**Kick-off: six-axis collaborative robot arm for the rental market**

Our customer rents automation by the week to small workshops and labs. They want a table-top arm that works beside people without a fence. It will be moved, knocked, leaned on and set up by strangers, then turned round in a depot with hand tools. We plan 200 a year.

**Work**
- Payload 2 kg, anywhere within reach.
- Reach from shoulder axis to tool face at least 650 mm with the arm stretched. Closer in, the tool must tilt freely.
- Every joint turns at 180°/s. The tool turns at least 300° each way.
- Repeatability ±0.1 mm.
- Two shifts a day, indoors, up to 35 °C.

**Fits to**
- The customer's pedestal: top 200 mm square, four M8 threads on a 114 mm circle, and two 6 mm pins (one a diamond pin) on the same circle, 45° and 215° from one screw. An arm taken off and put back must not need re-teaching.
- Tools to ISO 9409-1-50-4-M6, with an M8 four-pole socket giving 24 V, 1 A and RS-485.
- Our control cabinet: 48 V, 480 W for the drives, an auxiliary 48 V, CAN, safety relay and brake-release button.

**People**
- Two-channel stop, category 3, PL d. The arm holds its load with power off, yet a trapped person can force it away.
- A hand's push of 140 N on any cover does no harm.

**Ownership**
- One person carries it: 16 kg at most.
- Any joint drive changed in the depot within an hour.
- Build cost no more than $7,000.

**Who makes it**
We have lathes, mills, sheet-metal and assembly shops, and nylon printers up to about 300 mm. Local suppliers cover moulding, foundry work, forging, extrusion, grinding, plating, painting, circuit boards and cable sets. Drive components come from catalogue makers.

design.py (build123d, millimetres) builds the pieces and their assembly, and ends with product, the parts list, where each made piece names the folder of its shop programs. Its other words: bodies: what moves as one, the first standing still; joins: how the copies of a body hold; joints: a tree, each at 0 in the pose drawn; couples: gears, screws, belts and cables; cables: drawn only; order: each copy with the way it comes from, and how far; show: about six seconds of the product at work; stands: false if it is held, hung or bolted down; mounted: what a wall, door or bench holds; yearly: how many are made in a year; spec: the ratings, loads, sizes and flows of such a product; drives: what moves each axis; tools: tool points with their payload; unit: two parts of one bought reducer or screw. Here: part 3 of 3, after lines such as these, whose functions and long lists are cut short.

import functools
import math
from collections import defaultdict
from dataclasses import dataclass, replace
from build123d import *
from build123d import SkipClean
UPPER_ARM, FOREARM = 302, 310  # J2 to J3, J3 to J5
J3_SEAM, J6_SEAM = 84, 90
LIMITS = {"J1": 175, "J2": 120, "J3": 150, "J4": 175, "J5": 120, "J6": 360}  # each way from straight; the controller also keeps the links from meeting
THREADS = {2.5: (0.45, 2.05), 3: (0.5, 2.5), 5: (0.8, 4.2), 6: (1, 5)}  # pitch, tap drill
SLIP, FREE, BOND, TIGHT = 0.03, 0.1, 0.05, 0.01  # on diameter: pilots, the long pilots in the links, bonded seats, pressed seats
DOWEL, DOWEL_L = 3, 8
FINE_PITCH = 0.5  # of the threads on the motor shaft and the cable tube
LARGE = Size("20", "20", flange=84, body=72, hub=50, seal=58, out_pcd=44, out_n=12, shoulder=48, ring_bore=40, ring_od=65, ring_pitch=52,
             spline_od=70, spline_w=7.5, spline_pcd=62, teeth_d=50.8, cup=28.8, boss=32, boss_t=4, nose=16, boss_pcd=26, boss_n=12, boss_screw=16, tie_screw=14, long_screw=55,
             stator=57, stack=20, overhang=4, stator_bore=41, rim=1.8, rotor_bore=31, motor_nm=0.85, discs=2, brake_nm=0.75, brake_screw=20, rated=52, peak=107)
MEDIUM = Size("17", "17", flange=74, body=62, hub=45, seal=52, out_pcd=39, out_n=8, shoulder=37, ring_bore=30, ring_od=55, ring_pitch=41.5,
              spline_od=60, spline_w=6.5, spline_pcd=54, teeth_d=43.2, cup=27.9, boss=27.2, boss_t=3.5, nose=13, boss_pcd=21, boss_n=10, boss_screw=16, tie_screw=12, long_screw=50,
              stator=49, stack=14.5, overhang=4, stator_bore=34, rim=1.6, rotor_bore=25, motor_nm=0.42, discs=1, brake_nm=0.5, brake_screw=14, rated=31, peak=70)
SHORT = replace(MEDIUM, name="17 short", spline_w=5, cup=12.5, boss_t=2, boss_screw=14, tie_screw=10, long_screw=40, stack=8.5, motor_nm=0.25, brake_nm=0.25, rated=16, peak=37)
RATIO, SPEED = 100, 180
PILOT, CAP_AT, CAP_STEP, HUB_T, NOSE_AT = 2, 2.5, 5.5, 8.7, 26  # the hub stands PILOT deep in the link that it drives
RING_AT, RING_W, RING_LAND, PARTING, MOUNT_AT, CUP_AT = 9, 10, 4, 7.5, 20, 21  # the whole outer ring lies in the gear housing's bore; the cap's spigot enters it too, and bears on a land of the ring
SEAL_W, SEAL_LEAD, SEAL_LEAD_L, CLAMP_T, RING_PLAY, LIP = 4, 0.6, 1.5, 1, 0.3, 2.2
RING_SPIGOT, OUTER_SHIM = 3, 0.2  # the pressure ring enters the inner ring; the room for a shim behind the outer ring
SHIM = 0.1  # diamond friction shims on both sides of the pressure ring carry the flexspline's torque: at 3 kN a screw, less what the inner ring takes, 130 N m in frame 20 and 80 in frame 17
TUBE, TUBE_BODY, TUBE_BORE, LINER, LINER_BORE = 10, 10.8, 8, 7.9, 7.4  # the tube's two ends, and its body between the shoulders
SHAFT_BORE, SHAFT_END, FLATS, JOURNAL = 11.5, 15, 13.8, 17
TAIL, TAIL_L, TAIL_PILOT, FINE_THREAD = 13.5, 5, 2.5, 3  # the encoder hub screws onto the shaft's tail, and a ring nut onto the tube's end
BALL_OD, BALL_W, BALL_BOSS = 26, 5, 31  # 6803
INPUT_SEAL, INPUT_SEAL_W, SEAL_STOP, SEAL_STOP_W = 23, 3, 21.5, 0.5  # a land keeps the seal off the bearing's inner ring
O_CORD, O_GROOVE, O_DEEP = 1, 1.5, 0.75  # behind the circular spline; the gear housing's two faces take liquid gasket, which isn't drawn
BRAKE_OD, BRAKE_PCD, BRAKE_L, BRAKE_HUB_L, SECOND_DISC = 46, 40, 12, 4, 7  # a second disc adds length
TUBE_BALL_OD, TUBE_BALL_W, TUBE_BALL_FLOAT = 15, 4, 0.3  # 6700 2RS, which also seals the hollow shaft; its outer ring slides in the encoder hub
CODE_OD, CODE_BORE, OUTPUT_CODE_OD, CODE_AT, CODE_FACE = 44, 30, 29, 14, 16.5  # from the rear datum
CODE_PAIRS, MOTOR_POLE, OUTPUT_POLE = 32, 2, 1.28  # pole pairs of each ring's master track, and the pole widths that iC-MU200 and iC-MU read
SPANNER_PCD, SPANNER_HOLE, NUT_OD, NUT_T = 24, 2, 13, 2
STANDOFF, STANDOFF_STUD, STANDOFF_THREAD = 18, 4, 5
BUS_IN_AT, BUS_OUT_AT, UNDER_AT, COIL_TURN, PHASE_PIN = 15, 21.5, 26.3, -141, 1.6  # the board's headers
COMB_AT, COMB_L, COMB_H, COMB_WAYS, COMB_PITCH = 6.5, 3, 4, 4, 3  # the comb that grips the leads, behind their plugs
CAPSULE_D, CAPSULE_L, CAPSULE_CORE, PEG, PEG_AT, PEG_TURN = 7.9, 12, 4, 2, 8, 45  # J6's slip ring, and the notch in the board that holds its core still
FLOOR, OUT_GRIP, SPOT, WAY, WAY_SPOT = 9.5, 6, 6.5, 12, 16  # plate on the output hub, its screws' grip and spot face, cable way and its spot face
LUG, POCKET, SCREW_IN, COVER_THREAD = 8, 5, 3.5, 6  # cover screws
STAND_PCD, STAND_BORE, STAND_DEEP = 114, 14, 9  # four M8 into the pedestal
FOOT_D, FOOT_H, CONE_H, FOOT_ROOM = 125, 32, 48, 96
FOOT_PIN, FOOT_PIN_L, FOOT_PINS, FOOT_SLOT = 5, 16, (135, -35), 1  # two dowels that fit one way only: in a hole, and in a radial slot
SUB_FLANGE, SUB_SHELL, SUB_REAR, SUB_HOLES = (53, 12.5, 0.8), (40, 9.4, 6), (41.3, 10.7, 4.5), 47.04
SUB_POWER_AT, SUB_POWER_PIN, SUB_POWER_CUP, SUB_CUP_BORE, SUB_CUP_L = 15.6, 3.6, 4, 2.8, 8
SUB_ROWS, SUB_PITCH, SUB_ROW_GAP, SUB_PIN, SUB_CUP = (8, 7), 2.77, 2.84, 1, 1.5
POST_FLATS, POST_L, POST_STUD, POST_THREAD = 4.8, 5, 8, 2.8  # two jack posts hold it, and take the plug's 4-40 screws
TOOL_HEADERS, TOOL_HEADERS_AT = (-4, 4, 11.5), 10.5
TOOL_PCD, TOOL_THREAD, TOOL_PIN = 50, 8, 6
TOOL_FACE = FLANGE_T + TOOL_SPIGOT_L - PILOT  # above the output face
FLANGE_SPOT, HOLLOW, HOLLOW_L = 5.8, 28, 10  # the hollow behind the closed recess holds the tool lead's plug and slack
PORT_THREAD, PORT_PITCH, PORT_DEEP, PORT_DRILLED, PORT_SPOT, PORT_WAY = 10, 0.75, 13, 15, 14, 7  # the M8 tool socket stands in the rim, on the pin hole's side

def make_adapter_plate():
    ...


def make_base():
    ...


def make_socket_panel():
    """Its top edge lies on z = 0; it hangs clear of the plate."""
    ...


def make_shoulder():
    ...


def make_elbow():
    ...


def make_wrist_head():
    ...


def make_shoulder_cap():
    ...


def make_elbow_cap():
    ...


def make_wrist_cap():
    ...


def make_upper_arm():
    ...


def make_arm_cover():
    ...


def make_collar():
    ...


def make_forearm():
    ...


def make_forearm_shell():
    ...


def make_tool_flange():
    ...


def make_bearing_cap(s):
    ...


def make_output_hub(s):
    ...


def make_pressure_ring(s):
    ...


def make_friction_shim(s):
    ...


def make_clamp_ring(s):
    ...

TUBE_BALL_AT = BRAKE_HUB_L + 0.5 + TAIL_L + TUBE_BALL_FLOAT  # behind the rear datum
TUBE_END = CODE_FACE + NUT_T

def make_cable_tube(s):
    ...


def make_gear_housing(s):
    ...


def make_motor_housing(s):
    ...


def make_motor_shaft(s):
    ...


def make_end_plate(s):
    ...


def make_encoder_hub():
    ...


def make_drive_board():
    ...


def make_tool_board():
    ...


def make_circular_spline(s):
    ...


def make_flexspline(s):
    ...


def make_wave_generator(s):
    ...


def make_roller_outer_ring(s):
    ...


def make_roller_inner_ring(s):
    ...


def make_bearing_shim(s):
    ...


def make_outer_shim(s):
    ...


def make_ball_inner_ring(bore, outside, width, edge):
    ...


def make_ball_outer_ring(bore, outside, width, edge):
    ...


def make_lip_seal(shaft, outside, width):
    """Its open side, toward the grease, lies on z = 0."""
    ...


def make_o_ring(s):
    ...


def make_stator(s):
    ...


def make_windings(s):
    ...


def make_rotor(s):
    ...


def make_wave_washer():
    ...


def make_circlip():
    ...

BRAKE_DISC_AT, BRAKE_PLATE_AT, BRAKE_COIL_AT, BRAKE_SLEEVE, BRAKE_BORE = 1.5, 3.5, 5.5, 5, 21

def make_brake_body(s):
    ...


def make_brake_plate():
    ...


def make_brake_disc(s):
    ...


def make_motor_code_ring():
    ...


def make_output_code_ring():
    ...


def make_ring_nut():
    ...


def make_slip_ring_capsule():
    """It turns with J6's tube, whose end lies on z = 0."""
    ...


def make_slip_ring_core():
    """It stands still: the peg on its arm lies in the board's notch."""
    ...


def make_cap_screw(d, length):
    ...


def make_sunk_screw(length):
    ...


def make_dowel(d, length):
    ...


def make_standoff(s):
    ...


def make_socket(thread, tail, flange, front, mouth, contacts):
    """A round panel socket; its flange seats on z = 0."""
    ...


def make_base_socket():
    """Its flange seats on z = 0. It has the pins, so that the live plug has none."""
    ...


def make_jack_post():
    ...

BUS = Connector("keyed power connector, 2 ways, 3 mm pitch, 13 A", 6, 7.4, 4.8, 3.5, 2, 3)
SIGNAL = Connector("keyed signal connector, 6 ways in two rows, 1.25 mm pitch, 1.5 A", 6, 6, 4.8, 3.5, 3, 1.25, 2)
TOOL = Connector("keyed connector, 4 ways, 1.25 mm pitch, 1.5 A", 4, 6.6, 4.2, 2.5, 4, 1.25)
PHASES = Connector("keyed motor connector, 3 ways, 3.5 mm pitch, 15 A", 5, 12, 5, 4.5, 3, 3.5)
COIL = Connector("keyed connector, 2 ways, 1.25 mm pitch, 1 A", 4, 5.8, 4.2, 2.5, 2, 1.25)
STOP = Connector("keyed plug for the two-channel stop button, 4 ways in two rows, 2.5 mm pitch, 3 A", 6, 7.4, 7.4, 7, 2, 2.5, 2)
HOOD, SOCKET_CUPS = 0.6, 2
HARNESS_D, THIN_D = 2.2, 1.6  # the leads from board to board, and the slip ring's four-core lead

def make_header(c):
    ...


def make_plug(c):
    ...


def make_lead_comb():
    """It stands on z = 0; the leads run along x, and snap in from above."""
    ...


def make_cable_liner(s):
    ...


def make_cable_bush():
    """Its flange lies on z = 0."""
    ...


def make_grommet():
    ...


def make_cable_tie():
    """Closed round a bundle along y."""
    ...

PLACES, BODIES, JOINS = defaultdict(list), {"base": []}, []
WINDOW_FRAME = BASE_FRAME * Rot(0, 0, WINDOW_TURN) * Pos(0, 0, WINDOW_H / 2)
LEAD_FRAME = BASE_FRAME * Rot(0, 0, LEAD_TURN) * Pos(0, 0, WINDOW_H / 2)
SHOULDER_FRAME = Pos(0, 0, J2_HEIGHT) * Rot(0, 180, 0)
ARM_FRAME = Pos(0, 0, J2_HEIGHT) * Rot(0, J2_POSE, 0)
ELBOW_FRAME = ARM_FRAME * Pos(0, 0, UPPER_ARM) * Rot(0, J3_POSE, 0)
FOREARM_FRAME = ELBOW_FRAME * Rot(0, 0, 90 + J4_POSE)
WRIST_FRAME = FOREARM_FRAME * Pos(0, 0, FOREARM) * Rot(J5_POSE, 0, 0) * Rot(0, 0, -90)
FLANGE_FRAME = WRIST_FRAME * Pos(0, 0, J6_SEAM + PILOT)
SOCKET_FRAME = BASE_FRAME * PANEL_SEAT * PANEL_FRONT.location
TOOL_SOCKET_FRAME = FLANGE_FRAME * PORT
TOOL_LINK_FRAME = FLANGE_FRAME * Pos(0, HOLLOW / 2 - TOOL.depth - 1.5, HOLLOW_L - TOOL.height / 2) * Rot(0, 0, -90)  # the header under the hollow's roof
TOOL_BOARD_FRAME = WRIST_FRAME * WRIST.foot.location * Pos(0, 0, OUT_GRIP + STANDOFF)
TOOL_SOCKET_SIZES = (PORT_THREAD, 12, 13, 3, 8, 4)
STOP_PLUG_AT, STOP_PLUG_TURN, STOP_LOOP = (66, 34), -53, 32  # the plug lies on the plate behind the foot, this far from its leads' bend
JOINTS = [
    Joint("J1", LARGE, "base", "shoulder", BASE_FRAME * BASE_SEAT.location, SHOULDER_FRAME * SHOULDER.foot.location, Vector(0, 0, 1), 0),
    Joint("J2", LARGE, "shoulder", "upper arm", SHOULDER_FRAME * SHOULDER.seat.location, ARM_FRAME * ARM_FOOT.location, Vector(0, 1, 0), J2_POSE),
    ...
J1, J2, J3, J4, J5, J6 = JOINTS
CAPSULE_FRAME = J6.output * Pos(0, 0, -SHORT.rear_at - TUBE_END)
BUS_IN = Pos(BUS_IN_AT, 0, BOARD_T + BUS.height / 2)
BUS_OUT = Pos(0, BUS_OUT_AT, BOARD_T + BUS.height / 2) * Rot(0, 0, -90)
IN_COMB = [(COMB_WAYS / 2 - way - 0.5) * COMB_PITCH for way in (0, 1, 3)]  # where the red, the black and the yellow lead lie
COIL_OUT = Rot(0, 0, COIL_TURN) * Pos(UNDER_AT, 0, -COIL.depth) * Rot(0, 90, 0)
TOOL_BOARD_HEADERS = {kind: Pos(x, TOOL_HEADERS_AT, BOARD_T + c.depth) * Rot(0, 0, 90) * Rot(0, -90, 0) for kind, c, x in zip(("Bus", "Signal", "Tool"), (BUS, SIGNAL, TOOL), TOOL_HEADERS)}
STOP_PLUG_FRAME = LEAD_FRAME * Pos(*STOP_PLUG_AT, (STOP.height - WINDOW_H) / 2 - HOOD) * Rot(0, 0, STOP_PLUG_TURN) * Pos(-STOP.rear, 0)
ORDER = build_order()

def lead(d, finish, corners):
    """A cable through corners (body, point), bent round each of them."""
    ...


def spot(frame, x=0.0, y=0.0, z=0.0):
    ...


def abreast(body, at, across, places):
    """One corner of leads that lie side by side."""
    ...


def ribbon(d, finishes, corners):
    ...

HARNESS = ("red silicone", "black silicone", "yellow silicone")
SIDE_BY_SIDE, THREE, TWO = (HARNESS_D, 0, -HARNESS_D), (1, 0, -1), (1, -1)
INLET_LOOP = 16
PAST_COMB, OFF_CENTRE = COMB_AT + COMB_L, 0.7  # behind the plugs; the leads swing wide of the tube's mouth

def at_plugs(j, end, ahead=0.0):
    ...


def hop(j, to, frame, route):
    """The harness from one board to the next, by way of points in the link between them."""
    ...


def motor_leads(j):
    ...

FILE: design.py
def brake_leads(j):
    plug, up, depth = j.board * COIL_OUT, j.board.z_axis.direction * 0.5, BRAKE_COIL_AT + 1.5 - STANDOFF
    across = plug.y_axis.direction * COIL.pitch / 2
    corners = [(spot(j.board * Rot(0, 0, COIL_TURN + 20), BRAKE_OD / 2, 0, depth), up), (spot(j.board * Rot(0, 0, COIL_TURN), UNDER_AT, 0, depth), up + across), (spot(plug, COIL.rear), across)]
    return ribbon(0.9, ("blue ptfe", "blue ptfe"), [abreast(j.on, at, step, TWO) for at, step in corners])


def tool_leads():
    """Black and yellow from J6's board to the tool board; four cores from there to the slip ring, from its other side to the flange's plug, and on to the socket."""
    def down_to(kind, c, y, corner):
        end = TOOL_BOARD_FRAME * TOOL_BOARD_HEADERS[kind] * Pos(c.rear, y)
        return [("wrist", corner), ("wrist", spot(end, (corner - end.position).dot(end.x_axis.direction))), ("wrist", end.position)]

    out, cables = J6.board * BUS_OUT, []
    for finish, start, place, kind, y, x in zip(HARNESS[1:], at_plugs(J6, BUS_OUT)[1:], IN_COMB[1:], ("Bus", "Signal"), (-BUS.pitch / 2, 0), (BUS.pitch / 2 + TOOL_HEADERS[0], TOOL_HEADERS[1])):
        cables.append(lead(HARNESS_D, finish, [start, *down_to(kind, BUS, y, spot(out, BUS_OUT_AT + x, place))]))
    core = spot(CAPSULE_FRAME, z=-1.5)
    cables.append(lead(THIN_D, "grey ptfe", [("wrist", core), *down_to("Tool", TOOL, 0, spot(CAPSULE_FRAME, z=-8))]))
    link = TOOL_LINK_FRAME
    runs = [[spot(CAPSULE_FRAME, z=CAPSULE_L), spot(FLANGE_FRAME, z=HOLLOW_L - TOOL.height / 2), spot(link, TOOL.rear)], [spot(link, -TOOL.depth), spot(TOOL_SOCKET_FRAME, z=-TOOL_SOCKET_SIZES[1] - SOCKET_CUPS)]]
    return cables + [lead(THIN_D, "grey ptfe", [("tool", at) for at in run]) for run in runs]


def inlet_leads():
    """From the socket's two power cups and its middle, under J1's board, and in a loop back to its plugs."""
    cups, across = -SUB_REAR[2] - SUB_CUP_L / 2, (J1.board * BUS_IN).y_axis.direction
    spread, loop = (SUB_POWER_AT, -SUB_POWER_AT, 0), PAST_COMB + INLET_LOOP / 2
    corners = [abreast("base", spot(SOCKET_FRAME, z=z), across, spread) for z in (cups, cups - SUB_CUP_L)]
    corners.append([(body, at - Vector(0, 0, down)) for (body, at), down in zip(abreast("base", spot(WINDOW_FRAME, 12), across, (10, -10, 0)), (12, 12, 20))])
    corners += [[(body, at - Vector(0, 0, INLET_LOOP)) for body, at in at_plugs(J1, BUS_IN, loop)], at_plugs(J1, BUS_IN, loop), at_plugs(J1, BUS_IN)]
    return ribbon(HARNESS_D, HARNESS, corners)


def stop_leads():
    """From the socket through the plate's pocket, the tie and the grommet, to the plug behind the foot."""
    up, out, cups = Vector(0, 0, 1.05), STOP_PLUG_FRAME.y_axis.direction * STOP.pitch / 2, -SUB_REAR[2] - SUB_CUP_L / 2
    stop = [(spot(SOCKET_FRAME, -3 * SUB_PITCH, 0, z), up * 1.4) for z in (cups, cups - SUB_CUP_L / 2)]
    stop += [(spot(WINDOW_FRAME, 16, -15, -20), up * 1.4), *[(spot(LEAD_FRAME, x), up) for x in (FOOT_ROOM / 2 - 9, FOOT_D / 2 + 2)]]
    stop += [(spot(LEAD_FRAME, FOOT_D / 2 + 12, 1), up * 1.5), (spot(STOP_PLUG_FRAME, STOP.rear + STOP_LOOP, 0, 0.6), out + up), (spot(STOP_PLUG_FRAME, STOP.rear), out)]
    return ribbon(2, ("red silicone", "yellow silicone"), [abreast("base", at, step, TWO) for at, step in stop])


def all_cables():
    along = PILOT - J3_SEAM - MEDIUM.board_at - BUS_IN.position.Z
    cables = inlet_leads()
    cables += hop(J1, J2, SHOULDER_FRAME, [(0, 0, 54), (0, -28, 43)])
    cables += hop(J2, J3, ARM_FRAME, [(0, along, 0), (0, along, 30), (16, along + 3, UPPER_ARM / 2), (0, along, UPPER_ARM - 50)])
    cables += hop(J3, J4, ELBOW_FRAME, [(0, -62, 0)])
    cables += hop(J4, J5, FOREARM_FRAME, [(0, 0, 145), (-45, 0, 145), (-72, 0, 158), (-101, 0, 181), (-120.5, 0, 215), (-127.5, 0, 250), (-130, 0, 270)])
    cables += hop(J5, J6, WRIST_FRAME, [(0, -42, 0)])
    cables += tool_leads()
    for j in JOINTS:
        cables += motor_leads(j) + brake_leads(j)
    return cables + stop_leads()


def copies(name, piece):
    return [at * piece for at in PLACES[name]]


SHAFT_BALL, TUBE_BALL = (JOURNAL, BALL_OD, BALL_W, 0.3), (TUBE, TUBE_BALL_OD, TUBE_BALL_W, 0.1)

if __name__ == "__main__":
    assembly = Compound(children=[
        *copies("Adapter plate", make_adapter_plate()),  # Adapter plate
        *copies("Base", make_base()),  # Base
        *copies("Socket panel", make_socket_panel()),  # Socket panel
        *copies("Shoulder", make_shoulder()),  # Shoulder
        *copies("Shoulder cap", make_shoulder_cap()),  # Shoulder cap
        *copies("Upper arm", make_upper_arm()),  # Upper arm
        *copies("Arm cover", make_arm_cover()),  # Arm cover
        *copies("Elbow", make_elbow()),  # Elbow
        *copies("Elbow cap", make_elbow_cap()),  # Elbow cap
        *copies("Collar", make_collar()),  # Collar
        *copies("Forearm", make_forearm()),  # Forearm
        *copies("Forearm shell", make_forearm_shell()),  # Forearm shell
        *copies("Wrist head", make_wrist_head()),  # Wrist head
        *copies("Wrist cap", make_wrist_cap()),  # Wrist cap
        *copies("Tool flange", make_tool_flange()),  # Tool flange
        *copies("Bearing cap 20", make_bearing_cap(LARGE)),  # Bearing cap 20
        *copies("Bearing cap 17", make_bearing_cap(MEDIUM)),  # Bearing cap 17
        *copies("Output hub 20", make_output_hub(LARGE)),  # Output hub 20
        *copies("Output hub 17", make_output_hub(MEDIUM)),  # Output hub 17
        *copies("Pressure ring 20", make_pressure_ring(LARGE)),  # Pressure ring 20
        *copies("Pressure ring 17", make_pressure_ring(MEDIUM)),  # Pressure ring 17
        *copies("Clamp ring 20", make_clamp_ring(LARGE)),  # Clamp ring 20
        *copies("Clamp ring 17", make_clamp_ring(MEDIUM)),  # Clamp ring 17
        *copies("End plate 20", make_end_plate(LARGE)),  # End plate 20
        *copies("End plate 17", make_end_plate(MEDIUM)),  # End plate 17
        *copies("Roller bearing outer ring 20", make_roller_outer_ring(LARGE)),  # Roller bearing outer ring 20
        *copies("Roller bearing outer ring 17", make_roller_outer_ring(MEDIUM)),  # Roller bearing outer ring 17
        *copies("Roller bearing inner ring 20", make_roller_inner_ring(LARGE)),  # Roller bearing inner ring 20
        *copies("Roller bearing inner ring 17", make_roller_inner_ring(MEDIUM)),  # Roller bearing inner ring 17
        *copies("O-ring 20", make_o_ring(LARGE)),  # O-ring 20
        *copies("O-ring 17", make_o_ring(MEDIUM)),  # O-ring 17
        *copies("Output seal 20", make_lip_seal(LARGE.hub, LARGE.seal, SEAL_W)),  # Output seal 20
        *copies("Output seal 17", make_lip_seal(MEDIUM.hub, MEDIUM.seal, SEAL_W)),  # Output seal 17
        *copies("Gear housing 20", make_gear_housing(LARGE)),  # Gear housing 20
        *copies("Gear housing 17", make_gear_housing(MEDIUM)),  # Gear housing 17
        *copies("Gear housing 17 short", make_gear_housing(SHORT)),  # Gear housing 17 short
        *copies("Motor housing 20", make_motor_housing(LARGE)),  # Motor housing 20
        *copies("Motor housing 17", make_motor_housing(MEDIUM)),  # Motor housing 17
        *copies("Motor housing 17 short", make_motor_housing(SHORT)),  # Motor housing 17 short
        *copies("Motor shaft 20", make_motor_shaft(LARGE)),  # Motor shaft 20
        *copies("Motor shaft 17", make_motor_shaft(MEDIUM)),  # Motor shaft 17
        *copies("Motor shaft 17 short", make_motor_shaft(SHORT)),  # Motor shaft 17 short
        *copies("Cable tube 20", make_cable_tube(LARGE)),  # Cable tube 20
        *copies("Cable tube 17", make_cable_tube(MEDIUM)),  # Cable tube 17
        *copies("Cable tube 17 short", make_cable_tube(SHORT)),  # Cable tube 17 short
        *copies("Circular spline 20", make_circular_spline(LARGE)),  # Circular spline 20
        *copies("Circular spline 17", make_circular_spline(MEDIUM)),  # Circular spline 17
        *copies("Circular spline 17 short", make_circular_spline(SHORT)),  # Circular spline 17 short
        *copies("Flexspline 20", make_flexspline(LARGE)),  # Flexspline 20
        *copies("Flexspline 17", make_flexspline(MEDIUM)),  # Flexspline 17
        *copies("Flexspline 17 short", make_flexspline(SHORT)),  # Flexspline 17 short
        *copies("Wave generator 20", make_wave_generator(LARGE)),  # Wave generator 20
        *copies("Wave generator 17", make_wave_generator(MEDIUM)),  # Wave generator 17
        *copies("Wave generator 17 short", make_wave_generator(SHORT)),  # Wave generator 17 short
        *copies("Stator 20", make_stator(LARGE)),  # Stator 20
        *copies("Stator 17", make_stator(MEDIUM)),  # Stator 17
        *copies("Stator 17 short", make_stator(SHORT)),  # Stator 17 short
        *copies("Windings 20", make_windings(LARGE)),  # Windings 20
        *copies("Windings 17", make_windings(MEDIUM)),  # Windings 17
        *copies("Windings 17 short", make_windings(SHORT)),  # Windings 17 short
        *copies("Rotor 20", make_rotor(LARGE)),  # Rotor 20
        *copies("Rotor 17", make_rotor(MEDIUM)),  # Rotor 17
        *copies("Rotor 17 short", make_rotor(SHORT)),  # Rotor 17 short
        *copies("Encoder hub", make_encoder_hub()),  # Encoder hub
        *copies("Drive board", make_drive_board()),  # Drive board
        *copies("Tool board", make_tool_board()),  # Tool board
        *copies("Wave washer", make_wave_washer()),  # Wave washer
        *copies("Circlip", make_circlip()),  # Circlip
        *copies("Brake body 20", make_brake_body(LARGE)),  # Brake body 20
        *copies("Brake body 17", make_brake_body(MEDIUM)),  # Brake body 17
        *copies("Brake body 17 short", make_brake_body(SHORT)),  # Brake body 17 short
        *copies("Brake plate 20", make_brake_plate()),  # Brake plate 20
        *copies("Brake plate 17", make_brake_plate()),  # Brake plate 17
        *copies("Brake plate 17 short", make_brake_plate()),  # Brake plate 17 short
        *copies("Brake disc 20", make_brake_disc(LARGE)),  # Brake disc 20
        *copies("Brake disc 17", make_brake_disc(MEDIUM)),  # Brake disc 17
        *copies("Brake disc 17 short", make_brake_disc(SHORT)),  # Brake disc 17 short
        *copies("Friction shim 20", make_friction_shim(LARGE)),  # Friction shim 20
        *copies("Friction shim 17", make_friction_shim(MEDIUM)),  # Friction shim 17
        *copies("Bearing shim 20", make_bearing_shim(LARGE)),  # Bearing shim 20
        *copies("Bearing shim 17", make_bearing_shim(MEDIUM)),  # Bearing shim 17
        *copies("Outer shim 20", make_outer_shim(LARGE)),  # Outer shim 20
        *copies("Outer shim 17", make_outer_shim(MEDIUM)),  # Outer shim 17
        *copies("Motor code ring", make_motor_code_ring()),  # Motor code ring
        *copies("Output code ring", make_output_code_ring()),  # Output code ring
        *copies("Ring nut", make_ring_nut()),  # Ring nut
        *copies("Slip ring capsule", make_slip_ring_capsule()),  # Slip ring capsule
        *copies("Slip ring core", make_slip_ring_core()),  # Slip ring core
        *copies("Standoff 20", make_standoff(LARGE)),  # Standoff 20
        *copies("Standoff 17", make_standoff(MEDIUM)),  # Standoff 17
        *copies("Dowel", make_dowel(DOWEL, DOWEL_L)),  # Dowel
        *copies("Foot dowel", make_dowel(FOOT_PIN, FOOT_PIN_L)),  # Foot dowel
        *copies("Hub dowel 16", make_dowel(DOWEL + TIGHT / 2, LARGE.boss_screw)),  # Hub dowel 16
        *copies("Hub dowel 14", make_dowel(DOWEL + TIGHT / 2, SHORT.boss_screw)),  # Hub dowel 14
        *copies("Cable liner 20", make_cable_liner(LARGE)),  # Cable liner 20
        *copies("Cable liner 17", make_cable_liner(MEDIUM)),  # Cable liner 17
        *copies("Cable liner 17 short", make_cable_liner(SHORT)),  # Cable liner 17 short
        *copies("Cable bush", make_cable_bush()),  # Cable bush
        *copies("Grommet", make_grommet()),  # Grommet
        *copies("Cable tie", make_cable_tie()),  # Cable tie
        *copies("Input seal", make_lip_seal(JOURNAL, INPUT_SEAL, INPUT_SEAL_W)),  # Input seal
        *copies("Lead comb", make_lead_comb()),  # Lead comb
        *copies("Base socket", make_base_socket()),  # Base socket
        *copies("Jack post", make_jack_post()),  # Jack post
        *copies("Tool socket", make_socket(*TOOL_SOCKET_SIZES)),  # Tool socket
        *copies("Stop plug", make_plug(STOP)),  # Stop plug
        *copies("Shaft bearing inner ring", make_ball_inner_ring(*SHAFT_BALL)),  # Shaft bearing inner ring
        *copies("Shaft bearing outer ring", make_ball_outer_ring(*SHAFT_BALL)),  # Shaft bearing outer ring
        *copies("Tube bearing inner ring", make_ball_inner_ring(*TUBE_BALL)),  # Tube bearing inner ring
        *copies("Tube bearing outer ring", make_ball_outer_ring(*TUBE_BALL)),  # Tube bearing outer ring
        *copies("Bus header", make_header(BUS)),  # Bus header
        *copies("Bus plug", make_plug(BUS)),  # Bus plug
        *copies("Signal header", make_header(SIGNAL)),  # Signal header
        *copies("Signal plug", make_plug(SIGNAL)),  # Signal plug
        *copies("Tool header", make_header(TOOL)),  # Tool header
        *copies("Tool plug", make_plug(TOOL)),  # Tool plug
        *copies("Motor header", make_header(PHASES)),  # Motor header
        *copies("Motor plug", make_plug(PHASES)),  # Motor plug
        *copies("Brake header", make_header(COIL)),  # Brake header
        *copies("Brake plug", make_plug(COIL)),  # Brake plug
        *copies("Screw M2.5x6", make_cap_screw(2.5, 6)),  # Screw M2.5x6
        *copies("Screw M2.5x8", make_cap_screw(2.5, 8)),  # Screw M2.5x8
        *copies("Screw M2.5x10", make_cap_screw(2.5, 10)),  # Screw M2.5x10
        *copies("Screw M2.5x12", make_cap_screw(2.5, 12)),  # Screw M2.5x12
        *copies("Screw M2.5x14", make_cap_screw(2.5, 14)),  # Screw M2.5x14
        *copies("Screw M2.5x16", make_cap_screw(2.5, 16)),  # Screw M2.5x16
        *copies("Screw M2.5x20", make_cap_screw(2.5, 20)),  # Screw M2.5x20
        *copies("Screw M3x8", make_cap_screw(3, 8)),  # Screw M3x8
        *copies("Screw M3x10", make_cap_screw(3, 10)),  # Screw M3x10
        *copies("Screw M3x12", make_cap_screw(3, 12)),  # Screw M3x12
        *copies("Screw M3x14", make_cap_screw(3, 14)),  # Screw M3x14
        *copies("Screw M3x16", make_cap_screw(3, 16)),  # Screw M3x16
        *copies("Screw M3x20", make_cap_screw(3, 20)),  # Screw M3x20
        *copies("Screw M3x25", make_cap_screw(3, 25)),  # Screw M3x25
        *copies("Screw M3x40", make_cap_screw(3, 40)),  # Screw M3x40
        *copies("Screw M3x50", make_cap_screw(3, 50)),  # Screw M3x50
        *copies("Screw M3x55", make_cap_screw(3, 55)),  # Screw M3x55
        *copies("Screw M5x35", make_cap_screw(5, 35)),  # Screw M5x35
        *copies("Collar screw", make_sunk_screw(10)),  # Collar screw
        *copies("Tongue screw", make_sunk_screw(8)),  # Tongue screw
    ])


# ---- The product
WHITE, BLUE = "#f0eff4 paint", "#10108c paint"
BAR, STRONG, CAST = "aluminium 6061-T6", "aluminium 7075-T6", "aluminium A356"  # the foundry treats the castings to T6, which no step lists


def made(material, finish, *names):
    return {name: {"folder": name.lower().replace(" ", "_"), "material": material, "finish": finish} for name in names}


def unit(bought, *parts):
    return {name: {"bought": bought, "material": material, "finish": finish, "grams": grams} for name, material, finish, grams in parts}


def thread(male, d, pitch, top, bottom):
    return {"male": male, "d": d, "pitch": pitch, "from": [0, 0, top], "to": [0, 0, bottom]}


def all_pieces():
    pieces = {**made(BAR, "aluminium", "Adapter plate", "Tool flange", "Encoder hub"), **made(BAR, WHITE, "Base", "Collar"), **made(BAR, "black anodised", "Socket panel"),
              **made(CAST, WHITE, "Shoulder", "Upper arm", "Elbow", "Forearm", "Wrist head"), **made("PA12", BLUE, "Shoulder cap", "Elbow cap", "Wrist cap"),
              **made("PA12", WHITE, "Forearm shell"), **made("ABS", BLUE.replace("paint", "plastic"), "Arm cover"), **made("FR4", "green", "Drive board", "Tool board")}
    for s, rings, shims, standoff in ((LARGE, (93, 67), (1.4, 1.3), 4.4), (MEDIUM, (71, 49), (0.9, 1.1), 3.2)):
        n = s.frame
        pieces |= made(STRONG, "aluminium", f"Bearing cap {n}", f"Pressure ring {n}") | made(STRONG, "dark grey anodised aluminium", f"Output hub {n}") | made(BAR, "aluminium", f"End plate {n}")
        pieces |= made("stainless steel 304", "stainless steel", f"Clamp ring {n}")
        pieces |= unit(f"diamond-coated friction shim for the flexspline of set {n}, {SHIM} thick", (f"Friction shim {n}", "spring steel", "grey steel", 0.3))
        pieces |= unit(f"ground shim ring {s.ring_bore} x {s.shoulder}, about 0.3 thick, chosen in steps of 0.01", (f"Bearing shim {n}", "spring steel", "ground steel", shims[0]))
        pieces |= unit(f"ground shim ring {s.cap_bore} x {s.ring_od}, about {OUTER_SHIM} thick, chosen in steps of 0.01", (f"Outer shim {n}", "spring steel", "ground steel", shims[1]))
        length = STANDOFF + s.brake_more
        pieces |= unit(f"male-female hexagon standoff M2.5 x {length} + {STANDOFF_STUD}, brass", (f"Standoff {n}", "brass", "brass", standoff))
        pieces[f"Standoff {n}"]["threads"] = [thread(True, 2.5, 0.45, 0, -STANDOFF_STUD), thread(False, 2.5, 0.45, length, length - COVER_THREAD)]
        pieces |= unit(f"crossed roller bearing {s.ring_bore} x {s.ring_od} x {RING_W}, split outer ring",
                       (f"Roller bearing outer ring {n}", "bearing steel", "ground steel", rings[0]), (f"Roller bearing inner ring {n}", "bearing steel", "ground steel", rings[1]))
        pieces |= unit(f"shaft seal {s.hub} x {s.seal} x {SEAL_W}, NBR", (f"Output seal {n}", "rubber NBR", "black rubber", 3))
        pieces[f"O-ring {n}"] = {"bought": f"ORING {s.o_ring}x{O_CORD}"}
    for s, motor, gear, brake, build in ((LARGE, (137, 55, 84), (130, 56, 84), (92, 18, 15), "high torque"), (MEDIUM, (69, 43, 49), (75, 30, 45), (68, 18, 8), "high torque"),
                                         (SHORT, (40, 43, 33), (55, 16, 30), (68, 18, 8), "short")):
        n = s.name
        pieces |= made(STRONG, "aluminium", f"Gear housing {n}") | made(BAR, "aluminium", f"Motor housing {n}", f"Cable tube {n}") | made("alloy steel 42CrMo4", "steel", f"Motor shaft {n}")
        for name, d, end in (("Motor shaft", TAIL, -s.brake_seat - TAIL_L), ("Cable tube", TUBE, -s.rear_at - TUBE_END)):
            pieces[f"{name} {n}"]["threads"] = [thread(True, d, FINE_PITCH, end + FINE_THREAD, end)]
        pieces |= unit(f"nylon sleeving {LINER} x {LINER_BORE}, {s.rear_at + TUBE_END:.0f} long", (f"Cable liner {n}", "PA6", "white plastic", 0.7))
        pieces |= unit(f"thin spring-applied {'twin-disc ' * (s.discs - 1)}brake {s.brake_nm} N m, 48 V, 6 W, {BRAKE_OD} x {BRAKE_L + s.brake_more}, hollow hub",
                       (f"Brake body {n}", "mild steel S235", "zinc steel", brake[0]), (f"Brake plate {n}", "mild steel S235", "grey steel", brake[1]),
                       (f"Brake disc {n}", "steel hub, disc with linings", "black linings", brake[2]))
        pieces |= unit(f"frameless torque motor {s.stator} x {s.stack}, bore {s.rotor_bore}, {s.motor_nm} N m, 48 V", (f"Stator {n}", "laminated silicon steel", "steel", motor[0]),
                       (f"Windings {n}", "copper, potted", "copper", motor[1]), (f"Rotor {n}", "steel ring with neodymium magnets", "nickel", motor[2]))
        pieces |= unit(f"strain wave reducer, hollow cup component set {s.frame}, {build}, {RATIO} to 1, {s.rated} N m", (f"Circular spline {n}", "ductile iron", "grey steel", gear[0]),
                       (f"Flexspline {n}", "alloy steel", "steel", gear[1]), (f"Wave generator {n}", "bearing steel", "ground steel", gear[2]))
    pieces["Encoder hub"]["threads"] = [thread(False, TAIL, FINE_PITCH, -BRAKE_HUB_L - 0.5 - TAIL_PILOT, TUBE_BALL_FLOAT - TUBE_BALL_AT)]
    code = f"axial, absolute, {CODE_PAIRS} and {CODE_PAIRS - 1} pole pairs"
    pieces |= unit(f"magnetic code ring {CODE_OD} x {CODE_BORE}, {code}, {MOTOR_POLE} mm poles", ("Motor code ring", "stainless steel with ferrite rubber", "dark grey steel", 11))
    pieces |= unit(f"magnetic code ring {OUTPUT_CODE_OD} x {TUBE} on a hub, {code}, {OUTPUT_POLE} mm poles", ("Output code ring", "stainless steel with ferrite rubber", "dark grey steel", 6))
    pieces |= unit(f"slotted ring nut M{TUBE} x {FINE_PITCH}, {NUT_OD} x {NUT_T}, brass", ("Ring nut", "brass", "brass", 0.9))
    pieces["Ring nut"]["threads"] = [thread(False, TUBE, FINE_PITCH, 0, -NUT_T)]
    pieces |= unit(f"capsule slip ring {CAPSULE_D} x {CAPSULE_L}, 4 ways, gold on gold, 48 V, 1 A", ("Slip ring capsule", "PA6 with gold contacts", "black plastic", 0.8), ("Slip ring core", "PA6 with gold contacts", "black plastic", 0.4))
    pieces |= unit(f"shaft seal {JOURNAL} x {INPUT_SEAL} x {INPUT_SEAL_W}, NBR", ("Input seal", "rubber NBR", "black rubber", 0.7))
    pieces |= unit("sealed ball bearing 6700 2RS, 10 x 15 x 4", ("Tube bearing outer ring", "bearing steel", "ground steel", 1.2), ("Tube bearing inner ring", "bearing steel", "ground steel", 0.7))
    pieces |= unit("wave washer for a 26 mm bearing, 2.2 high when free", ("Wave washer", "spring steel", "blackened steel", 0.37)) | unit("circlip DIN 471 15 x 1", ("Circlip", "spring steel", "blackened steel", 0.72))
    pieces |= unit(f"surface-mount lead comb, {COMB_WAYS} ways, {COMB_PITCH} mm pitch", ("Lead comb", "PA6 with brass feet", "black plastic", 0.2)) | unit("rubber sleeve grommet 6 x 4.4", ("Grommet", "rubber EPDM", "black rubber", 0.1))
    pieces |= unit(f"flanged rubber cable bush, {WAY} mm hole, {TUBE_BORE} mm bore", ("Cable bush", "rubber NBR", "black rubber", 0.6))
    for length, grams in ((LARGE.boss_screw, 0.9), (SHORT.boss_screw, 0.8)):
        pieces |= unit(f"hardened parallel pin ISO 8734, {DOWEL} m6 x {length}", (f"Hub dowel {length}", "bearing steel", "ground steel", grams))
    pieces |= unit("cable tie 2.5 x 100, nylon, 80 N", ("Cable tie", "PA6", "white plastic", 0.2))
    pieces |= unit("mixed D-sub 17W2, male, solder cups: 2 power contacts of 20 A for up to 3 mm2, 15 signal contacts of 5 A, 250 V", ("Base socket", "steel shell, PBT, brass contacts", "black nickel", 14))
    pieces |= unit(f"D-sub jack post, 4-40 UNC inside, {POST_L} long, stud M3 x {POST_STUD}", ("Jack post", "brass, nickel plated", "nickel", 1.1))
    pieces |= unit("sensor socket M8, A-coded, 4 contacts, screwed in by M10 x 0.75, 30 V, 3 A", ("Tool socket", "brass, nickel plated", "nickel", 6.3)) | unit(STOP.name, ("Stop plug", "PA6", "black plastic", 0.7))
    for kind, c, colour, grams in (("Bus", BUS, "black plastic", 0.4), ("Signal", SIGNAL, "white plastic", 0.2), ("Tool", TOOL, "white plastic", 0.15), ("Motor", PHASES, "yellow plastic", 0.8), ("Brake", COIL, "white plastic", 0.1)):
        pieces |= unit(c.name, (f"{kind} header", "PA6 with brass contacts", colour, grams), (f"{kind} plug", "PA6 with brass contacts", colour, grams))
    for name in ("Wave washer", "Circlip", "Cable tie"):
        pieces[name]["flexible"] = True
    pieces["Jack post"]["threads"] = [thread(True, 3, THREADS[3][0], 0, -POST_STUD)]
    pieces["Tool socket"]["threads"] = [thread(True, PORT_THREAD, PORT_PITCH, 0, -TOOL_SOCKET_SIZES[1])]
    pieces |= {name: {"bought": name.replace("Screw", "ISO4762")} for name in PLACES if name.startswith("Screw")}
    pieces |= {name: {"bought": "BEARING 6803"} for name in ("Shaft bearing inner ring", "Shaft bearing outer ring")}
    return pieces | {"Collar screw": {"bought": "ISO10642 M3x10", "finish": "blackened steel"}, "Dowel": {"bought": f"ISO2338 {DOWEL}x{DOWEL_L}"},
                     "Tongue screw": {"bought": "ISO10642 M3x8", "finish": "blackened steel"}, "Foot dowel": {"bought": f"ISO2338 {FOOT_PIN}x{FOOT_PIN_L}"}}


def copy_of(j, kind):
    return next(c for body in (j.rotor, j.on if kind == "Stator" else j.moves) for c in BODIES[body] if c.startswith(kind))


def move(seconds, *angles):
    return {"move": {j.name: round(angle - j.pose, 1) for j, angle in zip(JOINTS, angles)}, "seconds": seconds}


HOVER, REACH = (25, 80, 0, 75), (42, 88, 0, 50)

product = {
    "name": "Six-axis collaborative robot arm",
    "yearly": 200,
    "pieces": all_pieces(),
    "bodies": BODIES,
    "joins": JOINS,
    "joints": [{"name": j.name, "type": "hinge", "on": j.on, "moves": j.moves, "at": list(j.fixed.position), "axis": list(j.axis), "range": [-LIMITS[j.name] - j.pose, LIMITS[j.name] - j.pose]} for j in JOINTS]
    + [{"name": j.rotor, "type": "hinge", "on": j.on, "moves": j.rotor, "at": list(j.fixed.position), "axis": list(j.axis)} for j in JOINTS],
    "couples": [{"follows": j.rotor, "drive": j.name, "ratio": -RATIO, "between": [copy_of(j, "Wave generator"), copy_of(j, "Flexspline")], "unit": True} for j in JOINTS],
    "drives": [{"joint": j.name, "by": [copy_of(j, "Stator"), copy_of(j, "Rotor")], "rated": j.size.rated, "peak": j.size.peak, "speed": SPEED, "brake": True} for j in JOINTS],
    "tools": [{"on": "Tool flange-1", "at": list(spot(FLANGE_FRAME, z=TOOL_FACE)), "payload_kg": 2}],

    # Rails. All come from the cabinet, each with its own fuse there, through the base socket; they are chained from board to board, J1 to J6
    #   The socket's two 20 A contacts take the drive rail and the return, 11.9 A at most; ten of its fifteen 5 A contacts take the yellow lead's six cores and the stop button's four.
    #   Drive, 48 V, 10 A: through two contactors in series, on the red 0.8 mm2 lead. The black one is the return of all rails. On each board a 6.3 A slow fuse feeds the bridges and their fifteen ceramic link capacitors.
    #     What the motors feed back, about 90 W when J2 lowers its load at full speed, goes to a brake chopper in the cabinet, on the arm's side of the contactors: 10 ohm from 52 V, 270 W peak, 100 W steady.
    #   Auxiliary, 48 V, 1 A: it stays on in a stop. Behind a fuse and a 51 V suppressor, a 100 V converter on each drive board makes 5 V for the encoders, and a regulator 3.3 V for controller and bus transceiver.
    #   Stop line A, 48 V, 0.1 A: the only supply of the six gate drivers. Stop line B, 48 V, 0.8 A: the only supply of the six brakes, and of the gate drivers' enable pins.
    #   The yellow lead holds six cores: auxiliary, A, B, the CAN pair, and a bond that joins the housings to the cabinet's earth. No housing touches the return. It is drawn as one
    # Harness: each length comes ready made and tested, and its two plugs pass tube and bush one after the other. A comb grips it at both boards; between them it is cut 20 mm long, and twists through the tube and the link beyond.
    # Motors: three half bridges on the joint's own board, 13 A peak, by three 0.5 mm2 leads and the motor plug. Each has a four-terminal shunt; a thermistor watches the bridges, and the controller limits the windings' I2t.
    # Brakes: from line B through a 0.5 A fuse and a switch on the same board, 0.125 A, by two blue leads and the brake plug. They close without current; a Zener clamp makes that quick.
    #   With the gear's own friction they slip at about 105 N m at J1 and J2, 70 at J3 and J4, and 35 at J5 and J6: no more than the gears' peak, so a joint can be forced by hand.
    #   A hold-to-run release button on the cabinet feeds line B alone, so that the brake of a chosen joint opens while contactors and gate drivers stay off.
    # Encoders: two chips on the board's underside read the motor's and the output's code ring; they need no cable.
    #   They stay powered in a stop. J6's whole turns are counted, and stored at power-off while its brake holds; its slip ring bears any number of turns.
    # Stop button: two break contacts, on the plug at the foot. The red lead is channel A's loop and the yellow one channel B's, two cores each, straight to the cabinet's safety relay (category 3, PL d).
    #   The relay tests both loops and both stop lines with short pulses, for shorts to each other and to a rail, and checks the contactors' mirror contacts before it resets.
    #   When either contact opens, the motors stop the arm and the brakes close; after 0.3 s, whatever the controllers do, the relay drops A, B and both contactors. Either line alone takes the torque off.
    # Tool: the tool board ends the CAN bus with 120 ohm, and makes a switched, fused 24 V, 1 A from the auxiliary rail. That and an RS-485 pair pass J6's slip ring to the M8 socket; no drive rail or stop line does.
    "cables": all_cables(),
    "order": ORDER,
    "show": [move(1.4, -90, *HOVER, -90), move(0.5, -90, *REACH, -90), move(0.5, -90, *HOVER, -90), move(1.6, 90, *HOVER, 90), move(0.5, 90, *REACH, 90), move(0.5, 90, *HOVER, 90),
             move(1.4, *[j.pose for j in JOINTS])],
    "stands": False,
    "mounted": ["Adapter plate-1"],
    "spec": {"grams": 12100, "volts": 48, "watts": 480, "mates": [["Tool flange-1", f"PCD {TOOL_PCD}"], ["Adapter plate-1", f"PCD {STAND_PCD}"]]},
}
